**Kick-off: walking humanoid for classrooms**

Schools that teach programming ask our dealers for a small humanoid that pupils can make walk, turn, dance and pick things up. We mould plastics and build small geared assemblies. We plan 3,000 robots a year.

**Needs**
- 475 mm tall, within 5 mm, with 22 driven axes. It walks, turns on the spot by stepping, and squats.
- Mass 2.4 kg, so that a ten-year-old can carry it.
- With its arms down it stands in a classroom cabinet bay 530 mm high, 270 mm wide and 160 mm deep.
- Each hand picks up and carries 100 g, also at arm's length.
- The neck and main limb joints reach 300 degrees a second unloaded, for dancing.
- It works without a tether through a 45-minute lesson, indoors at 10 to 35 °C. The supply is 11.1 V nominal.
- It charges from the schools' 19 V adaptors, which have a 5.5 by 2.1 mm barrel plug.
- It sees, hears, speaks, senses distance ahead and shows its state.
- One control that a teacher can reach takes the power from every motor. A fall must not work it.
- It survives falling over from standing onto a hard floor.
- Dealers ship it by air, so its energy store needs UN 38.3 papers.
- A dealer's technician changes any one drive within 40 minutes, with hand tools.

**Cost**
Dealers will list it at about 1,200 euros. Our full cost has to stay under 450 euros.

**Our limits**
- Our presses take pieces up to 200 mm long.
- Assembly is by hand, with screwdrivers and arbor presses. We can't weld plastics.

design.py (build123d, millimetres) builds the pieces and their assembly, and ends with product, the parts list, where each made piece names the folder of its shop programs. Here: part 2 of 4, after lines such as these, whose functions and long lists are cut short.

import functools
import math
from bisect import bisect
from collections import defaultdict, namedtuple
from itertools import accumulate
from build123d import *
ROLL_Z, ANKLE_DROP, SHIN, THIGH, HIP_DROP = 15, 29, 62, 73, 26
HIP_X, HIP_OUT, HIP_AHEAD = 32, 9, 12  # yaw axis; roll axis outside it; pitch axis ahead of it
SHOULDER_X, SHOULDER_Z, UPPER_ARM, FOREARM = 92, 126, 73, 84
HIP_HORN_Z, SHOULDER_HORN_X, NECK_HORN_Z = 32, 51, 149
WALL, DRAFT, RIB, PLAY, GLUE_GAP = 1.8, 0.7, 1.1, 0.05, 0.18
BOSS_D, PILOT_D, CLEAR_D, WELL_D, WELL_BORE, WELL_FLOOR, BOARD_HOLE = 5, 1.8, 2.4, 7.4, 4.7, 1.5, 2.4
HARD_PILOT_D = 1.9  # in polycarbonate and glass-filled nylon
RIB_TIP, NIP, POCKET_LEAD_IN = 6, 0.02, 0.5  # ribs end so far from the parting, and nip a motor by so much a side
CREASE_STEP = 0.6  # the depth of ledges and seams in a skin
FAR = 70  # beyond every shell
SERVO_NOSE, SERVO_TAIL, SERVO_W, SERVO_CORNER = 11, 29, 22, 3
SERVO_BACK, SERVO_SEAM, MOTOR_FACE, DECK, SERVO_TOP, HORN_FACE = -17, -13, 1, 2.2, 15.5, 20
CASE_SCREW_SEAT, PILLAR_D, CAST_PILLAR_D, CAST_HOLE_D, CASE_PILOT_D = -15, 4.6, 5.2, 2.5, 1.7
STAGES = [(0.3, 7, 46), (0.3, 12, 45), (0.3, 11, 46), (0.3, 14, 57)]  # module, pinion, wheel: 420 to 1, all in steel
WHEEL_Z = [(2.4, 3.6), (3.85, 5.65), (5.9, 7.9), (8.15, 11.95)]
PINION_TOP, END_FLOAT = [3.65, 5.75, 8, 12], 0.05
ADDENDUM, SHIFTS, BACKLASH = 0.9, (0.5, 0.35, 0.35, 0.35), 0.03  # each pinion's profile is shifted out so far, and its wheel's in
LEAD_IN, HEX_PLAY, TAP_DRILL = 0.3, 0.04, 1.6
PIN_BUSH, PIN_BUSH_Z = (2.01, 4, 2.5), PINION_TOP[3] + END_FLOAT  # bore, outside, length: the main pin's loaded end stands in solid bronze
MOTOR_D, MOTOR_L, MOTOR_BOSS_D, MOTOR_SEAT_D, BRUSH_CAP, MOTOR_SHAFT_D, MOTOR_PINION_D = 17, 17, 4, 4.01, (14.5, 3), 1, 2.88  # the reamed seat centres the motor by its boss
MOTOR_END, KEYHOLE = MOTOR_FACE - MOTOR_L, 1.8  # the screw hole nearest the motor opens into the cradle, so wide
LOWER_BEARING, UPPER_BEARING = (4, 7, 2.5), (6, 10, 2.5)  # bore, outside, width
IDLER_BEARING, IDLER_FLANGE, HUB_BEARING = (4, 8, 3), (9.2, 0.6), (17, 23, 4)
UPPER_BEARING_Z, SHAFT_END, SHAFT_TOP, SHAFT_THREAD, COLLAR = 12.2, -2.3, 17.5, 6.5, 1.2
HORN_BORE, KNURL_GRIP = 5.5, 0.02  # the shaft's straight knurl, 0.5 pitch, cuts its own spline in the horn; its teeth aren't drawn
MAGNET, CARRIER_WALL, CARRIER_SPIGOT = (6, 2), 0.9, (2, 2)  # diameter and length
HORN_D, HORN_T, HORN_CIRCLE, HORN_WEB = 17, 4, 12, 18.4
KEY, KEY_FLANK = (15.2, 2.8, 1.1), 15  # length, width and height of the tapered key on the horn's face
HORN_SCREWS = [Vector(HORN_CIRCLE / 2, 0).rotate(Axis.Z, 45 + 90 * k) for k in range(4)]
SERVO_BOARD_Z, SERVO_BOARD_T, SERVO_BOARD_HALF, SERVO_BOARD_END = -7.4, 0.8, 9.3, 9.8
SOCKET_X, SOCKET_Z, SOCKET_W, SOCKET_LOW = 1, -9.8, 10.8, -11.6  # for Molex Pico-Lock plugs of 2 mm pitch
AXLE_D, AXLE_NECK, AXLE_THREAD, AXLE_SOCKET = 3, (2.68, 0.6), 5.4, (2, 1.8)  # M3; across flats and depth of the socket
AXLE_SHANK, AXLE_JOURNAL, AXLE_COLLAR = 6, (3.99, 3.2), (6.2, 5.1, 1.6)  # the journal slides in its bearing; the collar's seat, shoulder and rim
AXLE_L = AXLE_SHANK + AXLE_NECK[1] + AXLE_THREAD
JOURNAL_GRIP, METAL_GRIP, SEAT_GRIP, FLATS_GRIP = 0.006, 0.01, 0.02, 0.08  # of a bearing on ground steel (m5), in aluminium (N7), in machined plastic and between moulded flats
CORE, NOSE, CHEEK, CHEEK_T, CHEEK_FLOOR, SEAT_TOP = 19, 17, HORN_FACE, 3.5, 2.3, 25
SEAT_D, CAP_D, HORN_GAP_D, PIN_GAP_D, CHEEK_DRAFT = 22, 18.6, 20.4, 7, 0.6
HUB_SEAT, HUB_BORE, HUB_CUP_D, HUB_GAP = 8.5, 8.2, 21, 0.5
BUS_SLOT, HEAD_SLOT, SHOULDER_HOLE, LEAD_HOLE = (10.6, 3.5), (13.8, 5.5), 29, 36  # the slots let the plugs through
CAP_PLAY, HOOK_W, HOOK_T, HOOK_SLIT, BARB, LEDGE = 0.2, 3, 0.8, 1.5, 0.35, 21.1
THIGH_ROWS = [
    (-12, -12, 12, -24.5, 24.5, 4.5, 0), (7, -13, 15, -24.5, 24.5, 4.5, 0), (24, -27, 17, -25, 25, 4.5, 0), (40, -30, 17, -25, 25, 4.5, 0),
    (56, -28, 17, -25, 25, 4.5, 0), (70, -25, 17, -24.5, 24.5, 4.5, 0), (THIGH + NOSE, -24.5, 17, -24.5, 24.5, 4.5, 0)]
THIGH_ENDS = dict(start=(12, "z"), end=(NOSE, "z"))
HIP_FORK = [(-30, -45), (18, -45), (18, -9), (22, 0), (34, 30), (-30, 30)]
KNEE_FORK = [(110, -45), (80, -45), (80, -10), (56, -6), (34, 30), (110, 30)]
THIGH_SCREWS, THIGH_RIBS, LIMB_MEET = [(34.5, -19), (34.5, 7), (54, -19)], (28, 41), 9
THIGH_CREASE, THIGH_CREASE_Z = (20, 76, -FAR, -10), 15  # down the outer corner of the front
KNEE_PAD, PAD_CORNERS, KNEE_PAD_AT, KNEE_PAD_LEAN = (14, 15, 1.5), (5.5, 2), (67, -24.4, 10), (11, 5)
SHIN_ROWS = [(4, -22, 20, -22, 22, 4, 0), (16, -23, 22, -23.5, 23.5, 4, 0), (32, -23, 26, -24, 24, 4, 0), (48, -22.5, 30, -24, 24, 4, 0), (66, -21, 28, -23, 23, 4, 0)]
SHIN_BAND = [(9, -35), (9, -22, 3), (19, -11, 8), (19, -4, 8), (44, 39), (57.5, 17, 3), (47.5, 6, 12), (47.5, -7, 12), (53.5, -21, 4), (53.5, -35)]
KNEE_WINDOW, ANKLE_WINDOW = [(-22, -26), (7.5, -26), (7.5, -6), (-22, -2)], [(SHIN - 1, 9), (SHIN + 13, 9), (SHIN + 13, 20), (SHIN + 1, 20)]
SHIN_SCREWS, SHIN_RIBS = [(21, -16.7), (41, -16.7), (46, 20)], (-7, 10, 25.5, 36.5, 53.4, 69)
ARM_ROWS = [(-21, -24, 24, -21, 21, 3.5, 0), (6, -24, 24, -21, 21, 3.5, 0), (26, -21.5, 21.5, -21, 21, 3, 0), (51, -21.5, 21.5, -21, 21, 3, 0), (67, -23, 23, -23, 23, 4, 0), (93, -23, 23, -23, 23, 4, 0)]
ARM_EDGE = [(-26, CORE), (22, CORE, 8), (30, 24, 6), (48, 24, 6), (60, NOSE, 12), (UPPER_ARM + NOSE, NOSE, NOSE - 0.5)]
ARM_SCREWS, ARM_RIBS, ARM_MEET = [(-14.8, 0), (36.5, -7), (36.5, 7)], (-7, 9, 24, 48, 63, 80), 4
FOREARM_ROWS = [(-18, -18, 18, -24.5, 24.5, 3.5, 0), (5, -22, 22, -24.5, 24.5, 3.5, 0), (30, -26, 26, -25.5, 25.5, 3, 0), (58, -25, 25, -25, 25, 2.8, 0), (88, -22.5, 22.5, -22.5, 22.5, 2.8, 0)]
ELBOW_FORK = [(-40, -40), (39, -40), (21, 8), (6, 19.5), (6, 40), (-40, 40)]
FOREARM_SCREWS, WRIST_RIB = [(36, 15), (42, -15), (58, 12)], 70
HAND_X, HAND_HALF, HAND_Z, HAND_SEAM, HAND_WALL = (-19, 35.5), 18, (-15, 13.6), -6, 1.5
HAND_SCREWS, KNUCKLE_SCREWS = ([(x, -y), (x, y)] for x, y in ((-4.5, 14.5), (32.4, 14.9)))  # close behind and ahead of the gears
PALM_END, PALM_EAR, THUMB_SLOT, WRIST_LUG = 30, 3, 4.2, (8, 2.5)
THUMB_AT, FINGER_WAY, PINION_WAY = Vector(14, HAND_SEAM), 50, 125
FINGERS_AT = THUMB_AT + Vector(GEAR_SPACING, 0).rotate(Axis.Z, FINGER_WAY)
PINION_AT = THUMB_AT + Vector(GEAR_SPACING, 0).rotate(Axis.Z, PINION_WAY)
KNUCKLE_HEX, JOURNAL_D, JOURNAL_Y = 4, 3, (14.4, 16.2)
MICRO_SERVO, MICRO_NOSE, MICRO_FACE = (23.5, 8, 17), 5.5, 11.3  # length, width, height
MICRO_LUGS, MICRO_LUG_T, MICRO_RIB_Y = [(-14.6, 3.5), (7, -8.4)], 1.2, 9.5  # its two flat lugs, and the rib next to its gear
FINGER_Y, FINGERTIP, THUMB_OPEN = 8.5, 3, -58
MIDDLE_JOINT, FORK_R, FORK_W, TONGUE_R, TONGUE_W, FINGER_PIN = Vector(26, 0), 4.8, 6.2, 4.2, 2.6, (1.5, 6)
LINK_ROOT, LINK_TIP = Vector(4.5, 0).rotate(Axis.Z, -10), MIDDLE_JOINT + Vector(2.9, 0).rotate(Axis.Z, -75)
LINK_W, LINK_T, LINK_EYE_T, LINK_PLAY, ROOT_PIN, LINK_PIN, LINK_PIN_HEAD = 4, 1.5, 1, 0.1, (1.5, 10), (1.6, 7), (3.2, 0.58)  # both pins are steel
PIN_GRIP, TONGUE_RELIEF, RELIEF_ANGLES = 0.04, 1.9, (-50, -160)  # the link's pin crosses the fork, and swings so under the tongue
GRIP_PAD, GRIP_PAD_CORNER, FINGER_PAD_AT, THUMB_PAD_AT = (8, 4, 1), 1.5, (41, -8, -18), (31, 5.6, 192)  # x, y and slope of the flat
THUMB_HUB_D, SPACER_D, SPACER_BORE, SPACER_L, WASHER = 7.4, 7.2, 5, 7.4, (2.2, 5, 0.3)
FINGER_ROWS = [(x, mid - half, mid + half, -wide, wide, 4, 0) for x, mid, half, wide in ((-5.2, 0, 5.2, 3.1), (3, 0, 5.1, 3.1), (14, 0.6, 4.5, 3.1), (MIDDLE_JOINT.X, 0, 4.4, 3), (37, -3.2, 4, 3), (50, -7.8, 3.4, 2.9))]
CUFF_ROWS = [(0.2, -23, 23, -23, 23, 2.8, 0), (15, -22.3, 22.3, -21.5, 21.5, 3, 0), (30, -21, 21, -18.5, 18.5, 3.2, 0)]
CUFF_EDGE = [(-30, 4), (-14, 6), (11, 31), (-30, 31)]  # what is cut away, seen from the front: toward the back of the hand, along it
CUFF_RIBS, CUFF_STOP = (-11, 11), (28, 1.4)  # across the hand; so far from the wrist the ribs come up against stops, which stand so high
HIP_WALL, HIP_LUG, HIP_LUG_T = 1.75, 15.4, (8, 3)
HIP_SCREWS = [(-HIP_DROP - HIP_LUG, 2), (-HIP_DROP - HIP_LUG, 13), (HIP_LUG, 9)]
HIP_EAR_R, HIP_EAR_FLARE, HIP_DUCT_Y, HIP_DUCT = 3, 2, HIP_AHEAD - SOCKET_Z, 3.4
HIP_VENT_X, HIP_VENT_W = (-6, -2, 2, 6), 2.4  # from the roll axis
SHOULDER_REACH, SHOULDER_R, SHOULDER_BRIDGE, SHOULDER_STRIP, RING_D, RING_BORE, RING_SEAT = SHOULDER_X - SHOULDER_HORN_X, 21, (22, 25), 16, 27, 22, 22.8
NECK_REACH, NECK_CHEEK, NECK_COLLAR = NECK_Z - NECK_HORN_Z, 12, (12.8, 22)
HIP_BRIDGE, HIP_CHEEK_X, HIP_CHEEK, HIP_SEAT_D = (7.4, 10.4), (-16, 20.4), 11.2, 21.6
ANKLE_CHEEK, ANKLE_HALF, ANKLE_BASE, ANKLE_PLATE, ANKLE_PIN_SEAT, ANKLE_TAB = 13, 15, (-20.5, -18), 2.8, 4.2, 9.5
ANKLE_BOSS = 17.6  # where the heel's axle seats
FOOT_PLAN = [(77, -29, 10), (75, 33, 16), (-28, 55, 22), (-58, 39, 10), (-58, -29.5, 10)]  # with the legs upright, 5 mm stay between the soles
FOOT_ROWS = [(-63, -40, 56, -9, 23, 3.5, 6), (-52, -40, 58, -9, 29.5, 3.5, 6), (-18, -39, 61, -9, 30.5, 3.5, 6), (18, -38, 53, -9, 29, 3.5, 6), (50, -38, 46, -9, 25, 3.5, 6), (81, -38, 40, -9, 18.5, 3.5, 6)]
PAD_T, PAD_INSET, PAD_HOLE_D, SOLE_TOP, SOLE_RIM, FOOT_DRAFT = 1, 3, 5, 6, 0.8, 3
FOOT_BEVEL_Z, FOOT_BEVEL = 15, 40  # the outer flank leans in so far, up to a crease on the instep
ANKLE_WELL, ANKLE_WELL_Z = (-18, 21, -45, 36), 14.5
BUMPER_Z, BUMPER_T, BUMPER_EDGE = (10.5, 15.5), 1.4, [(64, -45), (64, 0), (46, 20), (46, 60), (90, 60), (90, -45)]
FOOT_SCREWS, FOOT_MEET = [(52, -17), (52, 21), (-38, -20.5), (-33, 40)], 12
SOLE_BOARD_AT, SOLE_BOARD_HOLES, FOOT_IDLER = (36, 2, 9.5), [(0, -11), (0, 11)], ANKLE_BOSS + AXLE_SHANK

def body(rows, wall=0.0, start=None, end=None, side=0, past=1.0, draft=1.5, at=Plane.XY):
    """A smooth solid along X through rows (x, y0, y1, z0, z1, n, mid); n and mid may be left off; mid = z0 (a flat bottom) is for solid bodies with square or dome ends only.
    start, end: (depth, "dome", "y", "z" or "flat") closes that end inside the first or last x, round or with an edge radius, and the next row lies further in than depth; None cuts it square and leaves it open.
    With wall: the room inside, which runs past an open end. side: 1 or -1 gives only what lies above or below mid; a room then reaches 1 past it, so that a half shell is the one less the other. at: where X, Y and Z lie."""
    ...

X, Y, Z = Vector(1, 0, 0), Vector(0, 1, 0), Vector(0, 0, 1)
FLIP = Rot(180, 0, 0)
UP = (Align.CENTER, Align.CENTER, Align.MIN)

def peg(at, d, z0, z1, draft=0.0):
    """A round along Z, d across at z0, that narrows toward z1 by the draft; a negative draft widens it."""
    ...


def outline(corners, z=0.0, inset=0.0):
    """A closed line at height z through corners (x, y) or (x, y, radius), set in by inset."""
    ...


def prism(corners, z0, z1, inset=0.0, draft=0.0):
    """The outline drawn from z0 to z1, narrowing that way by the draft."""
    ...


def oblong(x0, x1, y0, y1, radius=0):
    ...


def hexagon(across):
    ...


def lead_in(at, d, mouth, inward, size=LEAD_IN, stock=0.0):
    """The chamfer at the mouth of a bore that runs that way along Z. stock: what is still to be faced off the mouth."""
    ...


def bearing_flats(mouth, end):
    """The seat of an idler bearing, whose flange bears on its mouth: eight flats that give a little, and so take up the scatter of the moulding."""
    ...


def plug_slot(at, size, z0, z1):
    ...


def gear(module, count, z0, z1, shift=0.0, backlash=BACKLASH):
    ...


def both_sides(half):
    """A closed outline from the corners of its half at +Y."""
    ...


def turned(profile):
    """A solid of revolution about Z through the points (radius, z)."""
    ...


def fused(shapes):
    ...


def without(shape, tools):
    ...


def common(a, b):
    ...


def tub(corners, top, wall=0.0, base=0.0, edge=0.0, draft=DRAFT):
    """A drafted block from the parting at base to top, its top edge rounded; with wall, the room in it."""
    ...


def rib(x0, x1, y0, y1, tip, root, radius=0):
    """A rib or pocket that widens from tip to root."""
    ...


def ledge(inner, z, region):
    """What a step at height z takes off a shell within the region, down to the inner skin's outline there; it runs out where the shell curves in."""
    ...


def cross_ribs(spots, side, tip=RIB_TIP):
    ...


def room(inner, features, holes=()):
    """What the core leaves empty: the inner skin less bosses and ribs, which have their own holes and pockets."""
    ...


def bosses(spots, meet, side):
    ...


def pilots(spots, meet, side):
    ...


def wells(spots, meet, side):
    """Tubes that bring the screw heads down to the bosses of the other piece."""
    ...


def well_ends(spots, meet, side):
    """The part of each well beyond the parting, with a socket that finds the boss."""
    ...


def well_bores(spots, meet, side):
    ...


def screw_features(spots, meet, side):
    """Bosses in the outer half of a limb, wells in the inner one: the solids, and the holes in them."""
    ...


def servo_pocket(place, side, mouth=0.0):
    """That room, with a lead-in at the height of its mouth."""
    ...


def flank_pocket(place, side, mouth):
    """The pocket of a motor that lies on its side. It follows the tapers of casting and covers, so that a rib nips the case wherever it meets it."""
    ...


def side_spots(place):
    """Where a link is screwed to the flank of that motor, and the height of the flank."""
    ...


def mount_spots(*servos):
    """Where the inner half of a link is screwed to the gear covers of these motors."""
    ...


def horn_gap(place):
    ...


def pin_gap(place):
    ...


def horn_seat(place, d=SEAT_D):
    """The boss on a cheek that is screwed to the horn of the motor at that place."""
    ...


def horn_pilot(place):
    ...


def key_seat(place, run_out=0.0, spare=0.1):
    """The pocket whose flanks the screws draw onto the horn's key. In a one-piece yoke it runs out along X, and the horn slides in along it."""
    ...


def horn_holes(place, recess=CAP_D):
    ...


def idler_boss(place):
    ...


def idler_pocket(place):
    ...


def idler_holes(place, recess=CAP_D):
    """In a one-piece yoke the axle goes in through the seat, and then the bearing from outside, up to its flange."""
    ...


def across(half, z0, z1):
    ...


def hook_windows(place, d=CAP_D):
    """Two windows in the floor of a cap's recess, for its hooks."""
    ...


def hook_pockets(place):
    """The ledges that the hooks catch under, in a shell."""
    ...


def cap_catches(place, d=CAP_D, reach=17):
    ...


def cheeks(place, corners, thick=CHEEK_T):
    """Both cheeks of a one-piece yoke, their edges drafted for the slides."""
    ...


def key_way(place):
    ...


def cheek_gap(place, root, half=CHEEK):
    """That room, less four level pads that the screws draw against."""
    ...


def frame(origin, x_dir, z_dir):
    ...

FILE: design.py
def make_output_gear():
    """Wheel, both journals, the knurled seat of the horn and the hole that centres the magnet's carrier."""
    (module, _, count), (z0, z1), seat = STAGES[3], WHEEL_Z[3], UPPER_BEARING_Z + UPPER_BEARING[2]
    with BuildPart() as output:
        add(gear(module, count, z0, z1, -SHIFTS[3]))
        add([peg((0, 0), LOWER_BEARING[0] + COLLAR, DECK, z0), peg((0, 0), LOWER_BEARING[0] + JOURNAL_GRIP, SHAFT_END, DECK)])
        add([peg((0, 0), UPPER_BEARING[0] + COLLAR, z1, UPPER_BEARING_Z), peg((0, 0), UPPER_BEARING[0] + JOURNAL_GRIP, UPPER_BEARING_Z, seat)])
        chamfer(output.edges().sort_by(Axis.Z)[-1], LEAD_IN / 2)
        add(peg((0, 0), HORN_BORE + KNURL_GRIP, seat, SHAFT_TOP))
        chamfer(output.edges().sort_by(Axis.Z)[:: len(output.edges()) - 1], LEAD_IN)
        with Locations((0, 0, SHAFT_TOP)):
            Hole(1, SHAFT_THREAD)  # M2
            Hole(TAP_DRILL / 2, SHAFT_THREAD + 0.8)
        add(peg((0, 0), CARRIER_SPIGOT[0] + PLAY, SHAFT_END, SHAFT_END + CARRIER_SPIGOT[1] + 0.4), mode=Mode.SUBTRACT)
    return output.part


def make_horn(stock=0.0):
    """Pressed onto the shaft's knurl; its key lies along X. stock: what is left in the bore of the casting, which has no screw holes yet."""
    seat, (long, wide, high) = UPPER_BEARING_Z + UPPER_BEARING[2], KEY
    with BuildPart() as horn:
        add(peg((0, 0), HORN_D, HORN_FACE, HORN_FACE - HORN_T, DRAFT))
        chamfer(horn.edges().sort_by(Axis.Z)[0], 0.4)
        add(peg((0, 0), UPPER_BEARING[0] + 2.2, seat, HORN_FACE - HORN_T))
        chamfer(horn.edges().sort_by(Axis.Z)[0], 0.5)  # so that it bears on the inner ring only
        add(prism(oblong(-long / 2, long / 2, -wide / 2, wide / 2, 1), HORN_FACE, HORN_FACE + high, draft=KEY_FLANK))
        add([peg((0, 0), HORN_BORE - stock, seat, SHAFT_TOP + 0.1 - stock / 2), lead_in((0, 0), HORN_BORE, seat, 1)], mode=Mode.SUBTRACT)
        with Locations((0, 0, HORN_FACE + high)):
            CounterBoreHole(CAST_HOLE_D / 2, 2.3, HORN_FACE + high - HORN_WEB)
        if not stock:
            with Locations(*HORN_SCREWS):
                Hole(1)
    return horn.part


def make_magnet_carrier():
    """Centres the magnet on the shaft's end, and keeps it off the steel."""
    (d, high), (spigot, long), floor = MAGNET, CARRIER_SPIGOT, SHAFT_END - CARRIER_WALL
    with BuildPart() as carrier:
        add(peg((0, 0), spigot, SHAFT_END, SHAFT_END + long))
        chamfer(carrier.edges().sort_by(Axis.Z)[-1], LEAD_IN)
        add(peg((0, 0), d + 2 * CARRIER_WALL, SHAFT_END, floor - high))
        add([peg((0, 0), d + PLAY, floor, floor - high), lead_in((0, 0), d, floor - high, 1)], mode=Mode.SUBTRACT)
    return carrier.part


SERVO_BOARD = [
    (SERVO_BOARD_END, -SERVO_BOARD_HALF, 1), (SERVO_BOARD_END, SERVO_BOARD_HALF, 1), (-5.1, SERVO_BOARD_HALF, 0), (-5.1, 5.1, 1),
    (-SERVO_BOARD_HALF, 5.1, 0), (-SERVO_BOARD_HALF, -5.1, 0), (-5.1, -5.1, 1), (-5.1, -SERVO_BOARD_HALF, 0)]


def make_board(corners, thickness, holes=(), d=BOARD_HOLE):
    with BuildPart() as board:
        add(prism(corners, 0, thickness))
        for at in holes:
            add(peg(at, d, 0, thickness), mode=Mode.SUBTRACT)
    return board.part


def axle_profile(thread_d=AXLE_D, stock=0.0):
    """(radius, z) from the socket's end: journal, collar, neck and thread. stock: what is still to be ground off the journal."""
    (journal, long), (seat, shoulder, rim), (neck_d, neck), r = AXLE_JOURNAL, AXLE_COLLAR, AXLE_NECK, thread_d / 2
    head = [(0, 0), (journal / 2 - LEAD_IN, 0), ((journal + stock) / 2, LEAD_IN + stock / 2), ((journal + stock) / 2, long), (shoulder / 2, long), (seat / 2, AXLE_SHANK - rim), (seat / 2, AXLE_SHANK)]
    return head + [(neck_d / 2, AXLE_SHANK), (neck_d / 2, AXLE_SHANK + neck), (r, AXLE_SHANK + neck), (r, AXLE_L - LEAD_IN), (r - LEAD_IN, AXLE_L), (0, AXLE_L)]


def make_axle():
    """A shoulder screw whose collar is drawn tight on its seat, and whose journal carries an idler bearing."""
    with BuildPart() as axle:
        with BuildSketch(Plane.XZ):
            Polygon(*axle_profile(), align=None)
        revolve(axis=Axis.Z)
        with BuildSketch():
            RegularPolygon(AXLE_SOCKET[0] / 2, 6, major_radius=False)
        extrude(amount=AXLE_SOCKET[1], mode=Mode.SUBTRACT)
    return axle.part


def make_motor():
    """Brush cap, can and the boss that centres it in the deck."""
    (cap_d, cap_l), boss_top = BRUSH_CAP, DECK - 0.2
    with BuildPart() as can:
        add([peg((0, 0), cap_d, MOTOR_END, MOTOR_END + cap_l), peg((0, 0), MOTOR_D, MOTOR_END + cap_l, MOTOR_FACE), peg((0, 0), MOTOR_BOSS_D, MOTOR_FACE, boss_top)])
        add(peg((0, 0), MOTOR_SHAFT_D + PLAY, -8, boss_top), mode=Mode.SUBTRACT)
    return can.part


def make_motor_shaft():
    """The pinion's tips are turned down, so that they keep a land."""
    with BuildPart() as shaft:
        add(gear(STAGES[0][0], STAGES[0][1], DECK, PINION_TOP[0], SHIFTS[0]))
        add(peg((0, 0), MOTOR_PINION_D, DECK, PINION_TOP[0]), mode=Mode.INTERSECT)
        add(peg((0, 0), MOTOR_SHAFT_D, -7.95, DECK))
    return shaft.part


# ---------------------------------------------------------------- Standard parts


def make_ring(bearing, outer, flange=None):
    bore, outside, width = bearing
    split = bore + 0.32 * (outside - bore)
    with BuildPart() as ring:
        Cylinder((outside if outer else split) / 2, width, align=UP)
        if flange:
            Cylinder(flange[0] / 2, flange[1], align=UP)
        Hole((split + 0.1 if outer else bore) / 2)
    return ring.part


def make_bush():
    bore, outside, length = PIN_BUSH
    with BuildPart() as bush:
        Cylinder(outside / 2, length, align=UP)
        Hole(bore / 2)
        chamfer(bush.edges().filter_by(GeomType.CIRCLE), LEAD_IN / 3)
    return bush.part


def make_pin(d, length):
    with BuildPart() as pin:
        Cylinder(d / 2, length, align=UP)
        chamfer(pin.edges().filter_by(GeomType.CIRCLE), d / 10)
    return pin.part


def make_screw(d, length, tapping=False):
    """A pan head screw with a cross recess: ISO 7045, or thread-forming for plastics."""
    head, high = (1.9 * d, 0.83 * d) if tapping else (2 * d, 0.8 * d)
    tip, point = (0.1 * d, 0.8 * d) if tapping else (0.38 * d, 0.12 * d)
    with BuildPart() as screw:
        with BuildSketch(Plane.XZ):
            Polygon((0, -length), (tip, -length), (d / 2, point - length), (d / 2, 0), (head / 2, 0), (head / 2, 0.5 * high), (0.32 * head, high), (0, high), align=None)
        revolve(axis=Axis.Z)
        with BuildSketch(Plane.XY.offset(high)):
            Rectangle(d, 0.22 * d)
            Rectangle(0.22 * d, d)
        extrude(amount=-0.55 * high, mode=Mode.SUBTRACT)
    return screw.part


def make_washer():
    bore, outside, thick = WASHER
    with BuildPart() as washer:
        Cylinder(outside / 2, thick, align=UP)
        Hole(bore / 2)
    return washer.part


def make_magnet():
    """Magnetised across its diameter, for the angle chip; each motor stores where its poles lie."""
    with BuildPart() as magnet:
        Cylinder(MAGNET[0] / 2, MAGNET[1], align=UP)
    return magnet.part


# ---------------------------------------------------------------- Legs

UPPER_HINGE = frame((0, 0, 0), X, -Z)  # a motor on a limb's upper axis; horns face the robot's middle
HIP_PITCH_SERVO = frame((0, 0, 0), Y, -Z)
HIP_ROLL_SERVO = frame((-HIP_DROP, HIP_AHEAD, HIP_OUT), -Z, -Y)
THIGH_HINGES = [UPPER_HINGE, Pos(THIGH, 0, 0) * UPPER_HINGE]
SHIN_SERVOS = [UPPER_HINGE, frame((SHIN, 0, 0), -X, -Z)]
FOOT_SERVO = frame((-ANKLE_HALF - HORN_FACE, 0, ROLL_Z), Y, X)


def hip_skin(side, wall=0.0):
    half, back = SERVO_W / 2 + HIP_WALL, SERVO_TAIL + HIP_WALL
    pitch = tub([(-half - 1.5, -half, 4.5), (half, -half, 4.5), (half, back, 4.5), (-half - 1.5, back, 2.6)], (CORE - 0.2) if side > 0 else -SERVO_TOP - HIP_WALL, wall, HIP_OUT, 2)
    roll = oblong(-HIP_DROP - half, half - HIP_DROP, HIP_AHEAD - SERVO_TOP - HIP_WALL, back + 0.2, 1.5)
    top = HIP_OUT + side * (SERVO_NOSE if side > 0 else SERVO_TAIL) + side * HIP_WALL
    ridge = oblong(0.1 - HIP_DROP - half, 2 * HIP_WALL - half, HIP_DUCT_Y - HIP_DUCT - 0.3, HIP_DUCT_Y + HIP_DUCT + 0.3, 1.5)
    return fused([pitch, tub(roll, top, wall, HIP_OUT, 1), *([tub(ridge, top + HIP_DUCT, wall, HIP_OUT, 1)] if side > 0 else [])])


def hip_ears():
    """Outlines of the flange over the roll motor and of the ear under the pitch motor; both flare into the wall."""
    (x0, y0), (_, y1), (x1, y2) = HIP_SCREWS
    root, r = HIP_LUG - SERVO_W / 2 - 1, HIP_EAR_R
    return [
        [(x + way * r, low - r, r - 0.2), (x - way * root, low - r - HIP_EAR_FLARE), (x - way * root, high + r + HIP_EAR_FLARE), (x + way * r, high + r, r - 0.2)]
        for x, way, low, high in ((x0, -1, y0, y1), (x1, 1, y2, y2))]


def hip_notches(side):
    """Horn and idler of the roll motor; the ways of the leads: in at the roll motor's plug, past that motor under the ridge, across and out at the bottom."""
    half, deep = HIP_DUCT / 2, SOCKET_W / 2 + SOCKET_X
    ways = [((-HIP_DROP - 16, -HIP_DROP - 8, 19, 25), deep), ((8, 16, -5, 3.8), 4), ((-HIP_DROP + 9, -9, -3, 25), 5)]
    (x, low), (_, high), _ = HIP_SCREWS
    duct, hollow = (-HIP_DROP - 16, 0.3 - SERVO_W / 2, HIP_DUCT_Y - half, HIP_DUCT_Y + half), (x - 1.4, x + 2.5, low + BOSS_D / 2, high - BOSS_D / 2)
    ways += [(duct, SERVO_NOSE + HIP_DUCT) if side > 0 else (hollow, HIP_LUG_T[0] - HIP_WALL)]  # the thick flange is cored between its screws
    return [horn_gap(HIP_ROLL_SERVO), pin_gap(HIP_ROLL_SERVO), *(rib(*at, HIP_OUT + depth * side, HIP_OUT - side) for at, depth in ways)]


def hip_vents():
    """Slots in the inner half, over the aluminium round the roll motor's can."""
    span, tail = (HIP_AHEAD - MOTOR_FACE, HIP_AHEAD - SERVO_SEAM - 1), HIP_OUT - SERVO_TAIL
    return [rib(x - HIP_DROP - HIP_VENT_W / 2, x - HIP_DROP + HIP_VENT_W / 2, *span, tail - HIP_WALL - 0.5, tail + 0.5, 1) for x in HIP_VENT_X]


@functools.cache
def make_hip_housing(side):
    """Half of the two-axis hip unit: the roll motor lies across above the pitch motor."""
    lug = HIP_LUG_T[side > 0]
    with BuildPart() as housing:
        add(hip_skin(side))
        add([prism(ear, HIP_OUT, HIP_OUT + side * lug, draft=1) for ear in hip_ears()])
        add([servo_pocket(place, side, HIP_OUT) for place in (HIP_PITCH_SERVO, HIP_ROLL_SERVO)], mode=Mode.SUBTRACT)
        add(hip_notches(side), mode=Mode.SUBTRACT)
        add((pin_gap if side > 0 else horn_gap)(HIP_PITCH_SERVO), mode=Mode.SUBTRACT)
        add([peg(at, CLEAR_D if side > 0 else HARD_PILOT_D, HIP_OUT, HIP_OUT + side * lug) for at in HIP_SCREWS], mode=Mode.SUBTRACT)
        if side < 0:
            add([*(peg(at, CLEAR_D, -SERVO_TOP, -CORE) for at in mount_spots(HIP_PITCH_SERVO)), *hip_vents()], mode=Mode.SUBTRACT)
    return housing.part


def knee_facet(side):
    """The flat on the front of the thigh that takes the knee pad."""
    (x, y, z), (down, out) = KNEE_PAD_AT, KNEE_PAD_LEAN
    normal = (-Y).rotate(Axis.Z, down).rotate(Axis.X, -side * out)
    return frame((x, y, side * z), X.rotate(Axis.Z, down).rotate(Axis.X, -side * out), normal)


def thigh_skin(side, wall=0.0):
    facet = knee_facet(side) * prism(oblong(-FAR, FAR, -FAR, FAR), -wall, 20)
    return without(body(THIGH_ROWS, wall, side=side, **THIGH_ENDS), [facet])


def fork(corners, side):
    return prism(corners, -side * 2, side * CHEEK, draft=DRAFT)


@functools.cache
def make_thigh(side):
    """A fork at both ends: the inner half is screwed to the horns of hip and knee, the outer one holds their idlers."""
    posts, holes = screw_features(THIGH_SCREWS, LIMB_MEET, side)
    seats = [idler_boss(place) for place in THIGH_HINGES] if side > 0 else []
    with BuildPart() as thigh:
        add(thigh_skin(side))
        add(room(thigh_skin(side, WALL), posts + seats + cross_ribs(THIGH_RIBS, side, 3), holes), mode=Mode.SUBTRACT)
        add([fork(HIP_FORK, side), fork(KNEE_FORK, side)], mode=Mode.SUBTRACT)
        if side > 0:
            add([*map(idler_pocket, THIGH_HINGES), ledge(thigh_skin(side, CREASE_STEP), THIGH_CREASE_Z, THIGH_CREASE)], mode=Mode.SUBTRACT)
        else:
            add([*map(horn_seat, THIGH_HINGES), *map(horn_pilot, THIGH_HINGES), *well_ends(THIGH_SCREWS, LIMB_MEET, side)])
            add([*map(horn_holes, THIGH_HINGES), *map(key_seat, THIGH_HINGES), *well_bores(THIGH_SCREWS, LIMB_MEET, side)], mode=Mode.SUBTRACT)
            for place in THIGH_HINGES:
                add([hook_windows(place), *hook_pockets(place)], mode=Mode.SUBTRACT)
    return thigh.part


def knee_pad_outline():
    """Arched at the top."""
    (high, wide, _), (top, foot) = KNEE_PAD, PAD_CORNERS
    return both_sides([(high / 2, wide / 2, foot), (-high / 2, wide / 2, top)])


def make_knee_pad():
    with BuildPart() as pad:
        add(prism(knee_pad_outline(), 0, KNEE_PAD[2]))
    return pad.part


def shin_skin(side, wall=0.0):
    """Calf and shin front stand out from a narrower core, where the cheeks of thigh and ankle sweep."""
    band = common(body(SHIN_ROWS, wall, side=side), prism(SHIN_BAND, -2 * side, 30 * side, wall, DRAFT))
    return fused([band, tub(oblong(-NOSE, SHIN + NOSE, -NOSE, NOSE, NOSE - 0.5), side * CORE, wall, edge=2)])


def shin_notches(side):
    return [prism(KNEE_WINDOW, -2 * side, 14.5 * side, draft=DRAFT), prism(ANKLE_WINDOW, -2 * side, 12 * side, draft=DRAFT)]


@functools.cache
def make_shin(side):
    """Ribs wedge each motor at both ends of its case, and two screws draw it down on them."""
    posts, holes = screw_features(SHIN_SCREWS, LIMB_MEET, side)
    ribs = [*cross_ribs(SHIN_RIBS, side), rib(-FAR, 2 * FAR, 2, 2 + RIB, RIB_TIP * side, 30 * side)]
    ribs += [rib(x - 2, x + 2, -FAR, y, 1, -30) for x, y in SHIN_SCREWS if side < 0 and y < 0]  # tie the front wells to the wall
    pockets, mounts = [servo_pocket(place, side, side * RIB_TIP) for place in SHIN_SERVOS], mount_spots(*SHIN_SERVOS)
    posts += wells(mounts, -SERVO_TOP, side) * (side < 0)
    with BuildPart() as shin:
        add(shin_skin(side))
        add(room(shin_skin(side, WALL), posts + ribs, holes + pockets), mode=Mode.SUBTRACT)
        add(shin_notches(side), mode=Mode.SUBTRACT)
        add([(pin_gap if side > 0 else horn_gap)(place) for place in SHIN_SERVOS], mode=Mode.SUBTRACT)
        if side < 0:
            add(well_ends(SHIN_SCREWS, LIMB_MEET, side))
            add([*well_bores(SHIN_SCREWS, LIMB_MEET, side), *well_bores(mounts, -SERVO_TOP, side)], mode=Mode.SUBTRACT)
    return shin.part


ANKLE_HINGE = frame((0, 0, 0), Z, -X)
ANKLE_ROLL = frame((0, 0, -ANKLE_DROP), X, -Y)


def arch(foot, half, radius):
    """An outline that rises from x = foot, half wide to each side, and closes round the origin."""
    lean = math.asin(radius / math.hypot(foot, half)) - math.atan2(half, abs(foot))
    top = -math.copysign(radius, foot)
    shoulder = radius * math.tan(math.pi / 4 + lean / 2)
    return [(foot, -half), (top, -shoulder, radius - 0.3), (top, shoulder, radius - 0.3), (foot, half)]


ANKLE_TABS = ANKLE_ROLL * Pos(0, 0, (ANKLE_PLATE - ANKLE_PIN_SEAT) / 2) * Rot(0, 0, -90) * FLIP
TAB_GAP = ANKLE_HALF - (ANKLE_PLATE + ANKLE_PIN_SEAT) / 2


def ankle_holes(axle_hole):
    """The rear tab's screw holes and key seat, and the front tab's holes for the driver and the axle."""
    inside = ANKLE_HALF - ANKLE_PIN_SEAT - 0.4
    rear = [peg(at, 2.2, -ANKLE_HALF - 1, ANKLE_PLATE - ANKLE_HALF + 0.4) for at in HORN_SCREWS] + [key_seat(Pos(0, 0, -ANKLE_HALF - HORN_FACE) * Rot(0, 0, 90))]
    front = [peg(at, 4.2, inside, ANKLE_HALF + 1, -1) for at in HORN_SCREWS] + [peg((0, 0), axle_hole, inside, ANKLE_BOSS + 1), lead_in((0, 0), AXLE_D, ANKLE_BOSS, -1)]
    return [ANKLE_ROLL * fused(rear), ANKLE_ROLL * fused(front)]


@functools.cache
def make_ankle_yoke(axle_hole=AXLE_D):
    """A cross: two cheeks up to the pitch axis, two tabs down to the roll axis."""
    under, over = ANKLE_BASE
    tab = arch(ANKLE_DROP + under + 0.5, ANKLE_CHEEK, ANKLE_TAB)
    with BuildPart() as yoke:
        add(prism(oblong(0.1 - CHEEK, CHEEK - 0.1, -ANKLE_HALF, ANKLE_HALF), under, over))
        add([*cheeks(ANKLE_HINGE, arch(under - 0.1, ANKLE_HALF + 0.1, ANKLE_CHEEK)), horn_seat(ANKLE_HINGE), horn_seat(ANKLE_HINGE * FLIP)])
        add([ANKLE_ROLL * Rot(0, 0, 90) * prism(tab, side * (ANKLE_HALF - thick - 0.3), side * ANKLE_HALF, draft=1) for side, thick in ((-1, ANKLE_PLATE), (1, ANKLE_PIN_SEAT))])
        add([cheek_gap(ANKLE_HINGE, over), cheek_gap(ANKLE_TABS, -ANKLE_DROP - under, TAB_GAP) & prism(oblong(-CHEEK + 1, CHEEK - 1, -FAR, FAR), 0, -FAR)], mode=Mode.SUBTRACT)
        add(ANKLE_ROLL * peg((0, 0), AXLE_COLLAR[0], ANKLE_BOSS, ANKLE_HALF - 0.5, -1))
        add([horn_holes(ANKLE_HINGE), key_way(ANKLE_HINGE), idler_holes(ANKLE_HINGE), *ankle_holes(axle_hole)], mode=Mode.SUBTRACT)
        add(cap_catches(ANKLE_HINGE), mode=Mode.SUBTRACT)
    return yoke.part


def foot_skin(wall=0.0):
    toe, heel = (Vector(x, y, FOOT_BEVEL_Z) for x, y, _ in FOOT_PLAN[1:3])
    bevel = frame(heel, toe - heel, Z) * Rot(FOOT_BEVEL - 90, 0, 0) * prism(oblong(-FAR, 2 * FAR, -FAR, FAR), -wall, 30)
    return without(common(body(FOOT_ROWS, wall, side=1), prism(FOOT_PLAN, SOLE_TOP - 2, 36, SOLE_RIM + wall, FOOT_DRAFT)), [bevel])


def ankle_well():
    return prism(oblong(*ANKLE_WELL, 3), ANKLE_WELL_Z, 40, draft=-1)


def foot_ribs(tip, root, heel=-FAR):
    """Ribs round the roll motor in the heel; its leads run between them, and the inner one stops short of its horn."""
    ribs = [rib(x - RIB / 2, x + RIB / 2, *span, tip, root) for x in (-24, -38) for span in ((-14.5, -3), (11, 32.5))]
    return ribs + [rib(heel, end, y - RIB / 2, y + RIB / 2, tip, root) for y, end in ((-7, -20), (24, -18.2))]


@functools.cache
def make_foot():
    inside = bosses(FOOT_SCREWS, FOOT_MEET, 1) + foot_ribs(ROLL_Z + 5, 35)
    with BuildPart() as foot:
        add(foot_skin())
        add(room(foot_skin(WALL), inside, [*pilots(FOOT_SCREWS, FOOT_MEET, 1), flank_pocket(FOOT_SERVO, 1, ROLL_Z + 5)]), mode=Mode.SUBTRACT)
        add(ankle_well(), mode=Mode.SUBTRACT)
    return foot.part


HEEL_AXLE = frame((FOOT_IDLER, 0, ROLL_Z), Y, -X)  # at the end of the axle, looking along it


def sole_bore():
    return HEEL_AXLE * bearing_flats(IDLER_FLANGE[1], IDLER_BEARING[2] + 0.6)


@functools.cache
def make_sole():
    """A blue, clear tray that the lamp lights from inside; it carries the idler, and two screws draw the roll motor down on its ribs."""
    floor, (x, y, z), (mounts, flank) = PAD_T + 2, SOLE_BOARD_AT, side_spots(FOOT_SERVO)
    seats = [peg(at, WELL_D, flank + 0.3, floor - 0.5, -DRAFT) for at in mounts]
    posts = [(x + a, y + b) for a, b in SOLE_BOARD_HOLES]
    with BuildPart() as sole:
        add(tub(FOOT_PLAN, PAD_T, base=SOLE_TOP, edge=1, draft=FOOT_DRAFT))
        add(prism(FOOT_PLAN, SOLE_TOP, floor, 2.8, FOOT_DRAFT), mode=Mode.SUBTRACT)
        add(without(fused(foot_ribs(11, floor - 0.5, -54.3) + seats), [flank_pocket(FOOT_SERVO, -1, 11)]))
        add(rib(-47, -10, -4, 3, floor - 1, floor + 1, 1), mode=Mode.SUBTRACT)  # groove for the lamp's lead
        add(prism(oblong(FOOT_IDLER - IDLER_BEARING[2], FOOT_IDLER - IDLER_FLANGE[1] - 0.1, -6.5, 6.5), ROLL_Z + 6.3, floor - 0.5, draft=-0.5))
        add([peg(at, BOSS_D, z, floor - 0.5, -DRAFT) for at in posts])
        add([peg(at, WELL_D, FOOT_MEET, floor - 0.5, -DRAFT) for at in FOOT_SCREWS])
        add([*well_bores(FOOT_SCREWS, FOOT_MEET, -1), *well_bores(mounts, flank, -1), *(peg(at, HARD_PILOT_D, z, floor) for at in posts), sole_bore()], mode=Mode.SUBTRACT)
    return sole.part


PAD_HOLES = [*FOOT_SCREWS, *(tuple(at)[:2] for at in side_spots(FOOT_SERVO)[0])]

@functools.cache
def make_sole_pad():
    """Every screw under it stays within reach."""
    with BuildPart() as pad:
        add(prism(FOOT_PLAN, 0, PAD_T, PAD_INSET))
        with Locations(*PAD_HOLES):
            Hole(PAD_HOLE_D / 2)
    return pad.part


def bumper_wall(out):
    """The foot's wall at the height of the bumper, grown by out."""
    lean = (BUMPER_Z[0] - SOLE_TOP + 2) * math.tan(math.radians(FOOT_DRAFT))
    return prism(FOOT_PLAN, *BUMPER_Z, SOLE_RIM + lean - out, FOOT_DRAFT)


@functools.cache
def make_toe_bumper():
    with BuildPart() as bumper:
        add(bumper_wall(BUMPER_T))
        add(bumper_wall(0.03), mode=Mode.SUBTRACT)
        add(prism(BUMPER_EDGE, BUMPER_Z[0] - 1, BUMPER_Z[1] + 1, draft=DRAFT), mode=Mode.INTERSECT)
    return bumper.part


def make_cap(d):
    """A plug that hides the screws of a hinge. Two ramped hooks hold it, and a blade in its notch levers it out. Z counts as on the motor."""
    r, lid, foot = (d - CAP_PLAY) / 2, SEAT_TOP - 0.95, CHEEK + PLAY
    barb = [(r - PLAY, foot), (d / 2 + BARB, LEDGE - 0.45), (d / 2 + BARB, LEDGE - 0.25), (r, LEDGE + 0.07)]
    with BuildPart() as cap:
        add(peg((0, 0), 2 * r, CHEEK + CHEEK_FLOOR, SEAT_TOP + 0.2))
        chamfer(cap.edges().filter_by(GeomType.CIRCLE).sort_by(Axis.Z)[-1], 0.4)
        add([peg((0, 0), d - 2.4, CHEEK, lid), across(HOOK_W / 2 + HOOK_SLIT, CHEEK, lid)], mode=Mode.SUBTRACT)
        add(common(turned([(r - HOOK_T, lid), (r - HOOK_T, foot), *barb, (r, lid)]), across(HOOK_W / 2, CHEEK, lid)))
        add(prism(oblong(r - 1.5, FAR, -1.25, 1.25), CHEEK, FAR), mode=Mode.SUBTRACT)  # notch
    return cap.part


# ---------------------------------------------------------------- Yokes


def hub(top, stock):
    """Journal, shoulder and cup of a yoke, up to top. stock: what is left on the journal, to be turned."""
    bore, _, wide = HUB_BEARING
    shoulder = HUB_GAP + wide
    r = (bore + SEAT_GRIP + stock) / 2
    steps = [(0, 0), (r - LEAD_IN, 0), (r, LEAD_IN), (r + stock / 8, shoulder), (bore / 2 + 0.9, shoulder), (bore / 2 + 1, shoulder + 2)]
    return turned(steps + [(HUB_CUP_D / 2, shoulder + 2), (HUB_CUP_D / 2 + (top - shoulder) / 80, top), (0, top)])


def hub_holes(top):
    holes = [peg(at, 2.15, HUB_SEAT + 1, -1, -DRAFT) for at in HORN_SCREWS]
    return fused([peg((0, 0), HORN_D - 0.2, HUB_SEAT, top + 0.5, -DRAFT), peg((0, 0), HUB_BORE, -1, HUB_SEAT + 1, -DRAFT), *holes, key_seat(Pos(0, 0, -HORN_FACE))])


SHOULDER_HINGE = frame((0, 0, SHOULDER_REACH), Z, -Y)
NECK_HINGE = frame((0, 0, NECK_REACH), Z, -Y)
HIP_HINGE = frame((HIP_OUT, 0, HIP_HORN_Z), Z, -Y)
SHOULDER_CABLE, SHOULDER_REBATE = 13, 0.8


def make_shoulder_yoke(stock=0.0):
    """Each cheek is a domed disc on a strip that runs to the bridge."""
    near, far = SHOULDER_BRIDGE
    inner, outer = SHOULDER_REACH - near, SHOULDER_REACH - far
    disc = turned([(0, CHEEK - 0.3), (SHOULDER_R, CHEEK - 0.3), (SHOULDER_R - 0.1, CHEEK + 2.3), (RING_D / 2 + 1, SEAT_TOP), (0, SEAT_TOP)])
    with BuildPart() as yoke:
        add(prism(oblong(-SHOULDER_STRIP + 0.1, SHOULDER_STRIP - 0.1, 0.2 - CHEEK, CHEEK - 0.2), inner, outer + 0.1))
        add(hub(outer + 0.5, stock))
        add(cheeks(SHOULDER_HINGE, both_sides([(-far, SHOULDER_STRIP), (0, SHOULDER_STRIP + 1)]), 2.6))
        add([SHOULDER_HINGE * disc, SHOULDER_HINGE * FLIP * disc])
        add(cheek_gap(SHOULDER_HINGE, -near), mode=Mode.SUBTRACT)
        add([hub_holes(inner), *(plug_slot((x, 0), BUS_SLOT[::-1], outer - 1, inner + 1) for x in (-SHOULDER_CABLE, SHOULDER_CABLE))], mode=Mode.SUBTRACT)
        add([SHOULDER_HINGE * peg((0, 0), RING_D, side * RING_SEAT, side * FAR) for side in (1, -1)], mode=Mode.SUBTRACT)
        add([horn_holes(SHOULDER_HINGE, RING_BORE), key_way(SHOULDER_HINGE), idler_holes(SHOULDER_HINGE, RING_BORE)], mode=Mode.SUBTRACT)
        add(cap_catches(SHOULDER_HINGE, RING_BORE, SHOULDER_REBATE), mode=Mode.SUBTRACT)
    return yoke.part


def make_shoulder_ring():
    with BuildPart() as ring:
        add(peg((0, 0), RING_D - GLUE_GAP, RING_SEAT, SEAT_TOP - 0.2))
        Hole(RING_BORE / 2)
    return ring.part


def neck_collar(wall=0.0):
    """The short neck that shows between chin and chest; with wall, the hollow under it."""
    (low, high), out = NECK_COLLAR, CHEEK + CHEEK_T
    foot, top = oblong(-20, 20, -out - 0.6, out + 0.6, 11), oblong(-NECK_CHEEK - 0.5, NECK_CHEEK + 0.5, -out - 0.2, out + 0.2, 2.5)
    return Solid.make_loft([outline(foot, low - bool(wall) * 0.1, 1.2 * wall), outline(top, high - 1.5 * wall, wall)], ruled=True)


NECK_CABLE = (0, 14.5)


def make_neck_yoke(stock=0.0):
    high = NECK_COLLAR[1]
    with BuildPart() as yoke:
        add(neck_collar())
        add(neck_collar(WALL), mode=Mode.SUBTRACT)
        add(hub(high - 1, stock))
        add(cheeks(NECK_HINGE, arch(high - NECK_REACH - 0.5, NECK_CHEEK - 0.5, NECK_CHEEK - 1)))
        add(cheek_gap(NECK_HINGE, high - NECK_REACH), mode=Mode.SUBTRACT)
        add([hub_holes(high), plug_slot(NECK_CABLE, HEAD_SLOT, high - 5, high + 1)], mode=Mode.SUBTRACT)
        add([horn_holes(NECK_HINGE, HORN_D), key_way(NECK_HINGE), idler_holes(NECK_HINGE, HORN_D)], mode=Mode.SUBTRACT)
    return yoke.part


HIP_CABLE, HIP_SLOT, HIP_REBATE = (4, 15.5), (12, 5), 3  # the slot lets a Pico-Lock plug past the other lead


@functools.cache
def make_hip_yoke(stock=0.0):
    (top, under), (inside, outside) = HIP_BRIDGE, HIP_CHEEK_X
    near, far = HIP_OUT - outside, HIP_OUT - inside
    cheek = [(top - HIP_HORN_Z - 0.1, near), (HIP_CHEEK, near + 0.2, HIP_CHEEK - 0.6), (HIP_CHEEK, 4.5, 9), (-2, far - 0.4, 9), (top - HIP_HORN_Z - 0.1, far)]
    with BuildPart() as yoke:
        add(prism(oblong(inside + 0.1, outside - 0.1, 0.15 - CHEEK, CHEEK - 0.15), under, top, draft=1))
        add(hub(top + 0.5, stock))
        add([*cheeks(HIP_HINGE, cheek), horn_seat(HIP_HINGE, HIP_SEAT_D), horn_seat(HIP_HINGE * FLIP, HIP_SEAT_D)])
        add(cheek_gap(HIP_HINGE, under - HIP_HORN_Z), mode=Mode.SUBTRACT)
        add([hub_holes(under), plug_slot(HIP_CABLE, HIP_SLOT, top - 1, under + 1), horn_holes(HIP_HINGE), key_way(HIP_HINGE), idler_holes(HIP_HINGE)], mode=Mode.SUBTRACT)
        add(cap_catches(HIP_HINGE, CAP_D, HIP_REBATE), mode=Mode.SUBTRACT)
    return yoke.part


# ---------------------------------------------------------------- Arms

SHOULDER_SERVO, ELBOW_SERVO = frame((0, 0, 0), X, -Y), frame((UPPER_ARM, 0, 0), -X, -Z)


def arm_skin(side, wall=0.0):
    """Flat where the cheeks of shoulder and forearm lie on it."""
    return common(body(ARM_ROWS, wall, start=(SHOULDER_R, "y"), side=side), prism(both_sides(ARM_EDGE), -2 * side, side * (CORE - wall), wall, 0.9))


def arm_notches(side):
    """Horn and idler of the roll motor, and the lead's way out at the elbow."""
    return [horn_gap(SHOULDER_SERVO), pin_gap(SHOULDER_SERVO), rib(UPPER_ARM + 3, UPPER_ARM + 20, -20, -4, 3 * side, -side)]


def arm_window():
    """The lead's way in, behind the yoke's bridge."""
    return prism(oblong(-5, 18, -3, 12.5, 3), -CORE + 9, -CORE - 3, draft=-1)


@functools.cache
def make_upper_arm(side):
    """Ribs nip both motors, and the inner half is screwed to each."""
    posts, holes = screw_features(ARM_SCREWS, ARM_MEET, side)
    ribs = [*cross_ribs(ARM_RIBS, side), rib(-FAR, 2 * FAR, -RIB / 2, RIB / 2, RIB_TIP * side, 30 * side)]
    pockets = [servo_pocket(ELBOW_SERVO, side, side * RIB_TIP)] + [rib(6, 27, 7, 12, side * 15.4, 0)] * (side > 0)  # and the lead's way
    roll_pocket, mounts, (roll_mounts, flank) = flank_pocket(SHOULDER_SERVO, side, side * RIB_TIP), mount_spots(ELBOW_SERVO), side_spots(SHOULDER_SERVO)
    posts += (wells(mounts, -SERVO_TOP, side) + wells(roll_mounts, flank + 0.3, side)) * (side < 0)
    with BuildPart() as arm:
        add(arm_skin(side))
        add(room(arm_skin(side, WALL), [*posts, without(fused(ribs), pockets)], [*holes, roll_pocket]), mode=Mode.SUBTRACT)
        add([*arm_notches(side), (pin_gap if side > 0 else horn_gap)(ELBOW_SERVO)], mode=Mode.SUBTRACT)
        if side < 0:
            add([without(end, [roll_pocket]) for end in well_ends(ARM_SCREWS, ARM_MEET, side)])
            add([*well_bores(ARM_SCREWS, ARM_MEET, side), *well_bores(mounts, -SERVO_TOP, side), *well_bores(roll_mounts, flank, side), arm_window()], mode=Mode.SUBTRACT)
    return arm.part


def forearm_skin(side, wall=0.0):
    return common(body(FOREARM_ROWS, wall, start=(18, "z"), side=side), prism(oblong(-FAR, FOREARM, -FAR, FAR), -2 * side, 40 * side, wall, DRAFT))


def forearm_notches(side):
    wrist = rib(WRIST_RIB - 3, FOREARM + 5, -HAND_HALF - PLAY, HAND_HALF + PLAY, HAND_Z[side > 0] + side * PLAY, -side)
    return [fork(ELBOW_FORK, side), wrist]


@functools.cache
def make_forearm(side):
    posts, holes = screw_features(FOREARM_SCREWS, LIMB_MEET, side)
    seat = [idler_boss(UPPER_HINGE)] if side > 0 else []
    with BuildPart() as forearm:
        add(forearm_skin(side))
        add(room(forearm_skin(side, WALL), posts + seat + cross_ribs([WRIST_RIB], side, 2), holes), mode=Mode.SUBTRACT)
        add(forearm_notches(side), mode=Mode.SUBTRACT)
        if side > 0:
            add(idler_pocket(UPPER_HINGE), mode=Mode.SUBTRACT)
        else:
            add([horn_seat(UPPER_HINGE), horn_pilot(UPPER_HINGE), *well_ends(FOREARM_SCREWS, LIMB_MEET, side)])
            add([horn_holes(UPPER_HINGE), key_seat(UPPER_HINGE), *well_bores(FOREARM_SCREWS, LIMB_MEET, side)], mode=Mode.SUBTRACT)
            add([hook_windows(UPPER_HINGE), *hook_pockets(UPPER_HINGE)], mode=Mode.SUBTRACT)
    return forearm.part


# ---------------------------------------------------------------- Hands


def knuckle(at, turn=0.0):
    """A place on a shaft across the hand: its Z is the shaft's axis, and turn lifts X toward the back of the hand."""
    return frame((at.X, 0, at.Y), X, -Y) * Rot(0, 0, turn)


def hand_skin(side, wall=0.0):
    return tub(oblong(HAND_X[0], HAND_X[1] if side > 0 else PALM_END, -HAND_HALF, HAND_HALF, 4), HAND_Z[side > 0], wall, HAND_SEAM, 4)


def hand_opening(side):
    """Where fingers and thumb come out, and the lead goes in."""
    mouth = rib(21, 40, -FINGER_Y - 3.4, FINGER_Y + 3.4, HAND_Z[1] - 2.5 if side > 0 else -20, HAND_SEAM - side)
    slot = [rib(10, 25, -THUMB_SLOT, THUMB_SLOT, -20, HAND_SEAM + 1, 1)] if side < 0 else []
    return [mouth, *slot, rib(HAND_X[0] - 3, HAND_X[0] + 3, -2.5, 2.5, HAND_SEAM + 2 * side, HAND_SEAM - side)]


def shaft_ribs(side):
    """Each half holds half of the four journal seats; the joint steps up between thumb and fingers."""
    (y0, y1), middle, root = JOURNAL_Y, (THUMB_AT.X + FINGERS_AT.X) / 2, HAND_Z[side > 0] - side * 0.8
    x0, x1 = THUMB_AT.X - 3.6, FINGERS_AT.X + 3.2
    spans = [(x0, middle - 0.3, THUMB_AT.Y), (x0 + 0.2, x1, FINGERS_AT.Y)] if side > 0 else [(x0, x1 + 0.2, THUMB_AT.Y), (middle + 0.3, x1, FINGERS_AT.Y)]
    ribs = [rib(a, b, *sorted((s * (y0 + 0.2), s * (y1 - 0.4 if side * (tip - HAND_SEAM) < 0 else HAND_HALF - 1))), tip, root) for a, b, tip in spans for s in (1, -1)]
    return [one if side * (one.center().Z - HAND_SEAM) < 1 else common(one, hand_skin(side, 0.5)) for one in ribs]


def micro_pocket(side):
    long, wide, high = MICRO_SERVO
    x1, floor = PINION_AT.X + MICRO_NOSE, PINION_AT.Y + side * (wide / 2 - NIP)
    return rib(x1 - long - PLAY, x1 + PLAY, MICRO_FACE - high - PLAY, MICRO_FACE + PLAY, floor, floor - side * 20)


def micro_cradle(side):
    """Ribs that nip the finger motor, one of them right behind its gear; in the back, also the two bosses that its lugs are screwed to."""
    root, seat = HAND_Z[side > 0] - side * 0.8, PINION_AT.Y + MICRO_LUG_T / 2
    tip, nose = (PINION_AT.Y, PINION_AT.X + 7.5) if side > 0 else (PINION_AT.Y - 3, PINION_AT.X + 1.5)
    ribs = [rib(-13, nose, y - RIB / 2, y + RIB / 2, tip, root) for y in (-2, MICRO_RIB_Y)] + [rib(-5, RIB - 5, -8, MICRO_RIB_Y, tip - 1.5 * (side > 0), root)]
    if side > 0:
        (x, y), _ = MICRO_LUGS
        web = common(rib(HAND_X[0] + 1, x, y - 2.2, y + 2.2, seat + 0.1, root), hand_skin(side, 0.5))
        ribs += [web, *(peg(at, BOSS_D, seat, root, -DRAFT) for at in MICRO_LUGS)]
    return without(fused(ribs), [micro_pocket(side), *(peg(at, PILOT_D, seat, root - 1, DRAFT) for at in MICRO_LUGS if side > 0)])


def make_hand(side):
    """Back or palm half of the hand's body, which holds the finger motor and both knuckle shafts. Four screws close it round the gears; the front two go through ears of the palm."""
    top, seam = HAND_Z[side > 0], HAND_SEAM
    root, (lug_half, lug) = top - side * 0.8, WRIST_LUG
    posts = bosses(HAND_SCREWS + KNUCKLE_SCREWS, seam, side) if side > 0 else wells(HAND_SCREWS, seam, side)
    with BuildPart() as hand:
        add(hand_skin(side))
        if side < 0:
            add(prism(oblong(PALM_END - 10, HAND_X[1], -HAND_HALF, HAND_HALF, 4), seam, seam - PALM_EAR, draft=DRAFT))
        add(room(hand_skin(side, HAND_WALL), posts), mode=Mode.SUBTRACT)
        add(hand_opening(side), mode=Mode.SUBTRACT)
        add(micro_cradle(side))
        add(shaft_ribs(side))
        add([rib(x, x + 1.4, -lug_half, lug_half, top + side * lug, root) for x in (-WALL - 1.75, 0)])  # a groove for the forearm's end wall
        add([knuckle(at) * peg((0, 0), JOURNAL_D + 0.1, -JOURNAL_Y[1] - 0.1, JOURNAL_Y[1] + 0.1) for at in (THUMB_AT, FINGERS_AT)], mode=Mode.SUBTRACT)
        if side > 0:
            add([rib(CUFF_STOP[0] + 2 * PLAY, CUFF_STOP[0] + 1.5, y - 1, y + 1, top + CUFF_STOP[1], root) for y in CUFF_RIBS])  # stops for the cuff
            add([peg(at, PILOT_D, seam, root - 2, DRAFT) for at in HAND_SCREWS + KNUCKLE_SCREWS], mode=Mode.SUBTRACT)
            add(peg((FINGERS_AT.X, 0), CLEAR_D, top - HAND_WALL, top), mode=Mode.SUBTRACT)
            add(rib(PINION_AT.X - 2.6, PINION_AT.X + 2.6, JOURNAL_Y[0], HAND_HALF - HAND_WALL + 0.3, PINION_AT.Y + 2.6, seam), mode=Mode.SUBTRACT)  # clears the gear's screw
        else:
            add([*well_bores(HAND_SCREWS, seam, side), *(peg(at, CLEAR_D, seam, seam - PALM_EAR) for at in KNUCKLE_SCREWS)], mode=Mode.SUBTRACT)
    return hand.part


CUFF_PLANE = Plane((0, 0, 0), Z, X)


def cuff_cut():
    return frame((0, 40, 0), X, -Y) * prism(CUFF_EDGE, 0, 80)


def make_cuff():
    """The red back of the hand; Z runs from the wrist, X toward the back. It slides on from the wrist, and the forearm's end keeps it on its stops."""
    notch = prism(oblong(0, HAND_Z[1] + CUFF_STOP[1] + 0.2, -FAR, FAR), CUFF_STOP[0], 40)  # lets the ribs pass over the stops, up to its end
    ribs = [rib(HAND_Z[1] + 0.28, 30, y - RIB / 2, y + RIB / 2, 2.5, 32) for y in CUFF_RIBS]
    ribs += [rib(-30, HAND_Z[0] - 0.1, y - RIB / 2, y + RIB / 2, 2.5, 8) for y in CUFF_RIBS]  # under the palm
    ribs += [rib(HAND_SEAM - RIB / 2, HAND_SEAM + RIB / 2, *sorted((s * (HAND_HALF + 0.14), s * 30)), 2.5, 32) for s in (1, -1)]
    with BuildPart() as cuff:
        add(body(CUFF_ROWS, draft=0, at=CUFF_PLANE))
        add(room(body(CUFF_ROWS, 1.5, draft=0, at=CUFF_PLANE), [Compound(ribs)], [notch]), mode=Mode.SUBTRACT)
        add(cuff_cut(), mode=Mode.SUBTRACT)
    return cuff.part


def finger_hollows(line, half):
    """A pocket in each flank of a phalanx, along that line."""
    ends = [(x, y + s * half, 0.6 * half * (k != 1)) for s in (-1, 1) for k, (x, y) in enumerate(line[::-s])]
    return [prism(ends, side, side * 6, draft=-1) for side in (1, -1)]


def pad_place(x, y, slope):
    """The flat on the gripping side of a digit; its Z points out of it."""
    return Pos(x, y) * Rot(0, 0, slope) * Rot(90, 0, 0)


def pad_flat(at):
    return pad_place(*at) * prism(oblong(-GRIP_PAD[0] / 2 - 0.3, 12, -6, 6) if at[1] < 0 else oblong(-12, GRIP_PAD[0] / 2 + 0.3, -6, 6), 0, 3)


def knuckle_bore(half):
    """Pressed onto the hexagon shaft from either side."""
    return [prism(hexagon(KNUCKLE_HEX - 0.03), -6, 6), *(prism(hexagon(KNUCKLE_HEX + 0.8), s * (half + 0.1), s * (half - 0.5), draft=45) for s in (1, -1))]


def make_finger():
    """The first phalanx: its tongue lies in the fork of the fingertip."""
    x, clear = MIDDLE_JOINT.X, FORK_R + 0.2
    shoulder = [(x - clear - 1.5, -8), (x - clear, 0), (x - clear, clear, clear - 0.1), (x + 5, clear), (x + 5, -8)]
    tongue = [(x - 8, -3.4), (x + TONGUE_R, -TONGUE_R, TONGUE_R - 0.3), (x + TONGUE_R, TONGUE_R, TONGUE_R - 0.3), (x - 8, 3.8)]
    ways = [X.rotate(Axis.Z, angle) for angle in (RELIEF_ANGLES[0], sum(RELIEF_ANGLES) / 2, RELIEF_ANGLES[1])]
    sector = [tuple(MIDDLE_JOINT + toward * reach)[:2] for toward, reach in zip([X, *ways], (0, 8, 8, FORK_R))]
    with BuildPart() as finger:
        add(body(FINGER_ROWS[:4], start=(-FINGER_ROWS[0][0], "z")))
        add(prism(shoulder, -6, 6), mode=Mode.SUBTRACT)
        add(prism(tongue, -TONGUE_W / 2, TONGUE_W / 2).cut(prism(sector, -6, 6).cut(peg(MIDDLE_JOINT, 2 * TONGUE_RELIEF, -6, 6))))
        add([*finger_hollows([(3.8, 0), (14, 0.6), (19, 0.4)], 1.9), *knuckle_bore(FINGER_ROWS[0][4])], mode=Mode.SUBTRACT)
        add(peg(MIDDLE_JOINT, FINGER_PIN[0] + 0.1, -6, 6), mode=Mode.SUBTRACT)
    return finger.part


def fork_slot():
    return prism(oblong(0, MIDDLE_JOINT.X + TONGUE_R + 0.3, -8, 8), -TONGUE_W / 2 - 0.1, TONGUE_W / 2 + 0.1)


def make_fingertip():
    """The second phalanx, drawn where it lies on the open finger. The link's pin is pressed through both cheeks of its fork, from either side."""
    with BuildPart() as tip:
        add(body(FINGER_ROWS[3:], end=(FINGERTIP, "dome")))
        add(peg(MIDDLE_JOINT, 2 * FORK_R, -FORK_W / 2, FORK_W / 2))
        add([fork_slot(), pad_flat(FINGER_PAD_AT), *finger_hollows([(32, -1.5), (37, -3.1), (45, -6)], 1.4)], mode=Mode.SUBTRACT)
        for at, (d, _) in ((MIDDLE_JOINT, FINGER_PIN), (LINK_TIP, LINK_PIN)):
            add([peg(at, d - PIN_GRIP, -6, 6), *(lead_in(at, d, s * FORK_W / 2, -s, 0.2) for s in (1, -1))], mode=Mode.SUBTRACT)
    return tip.part
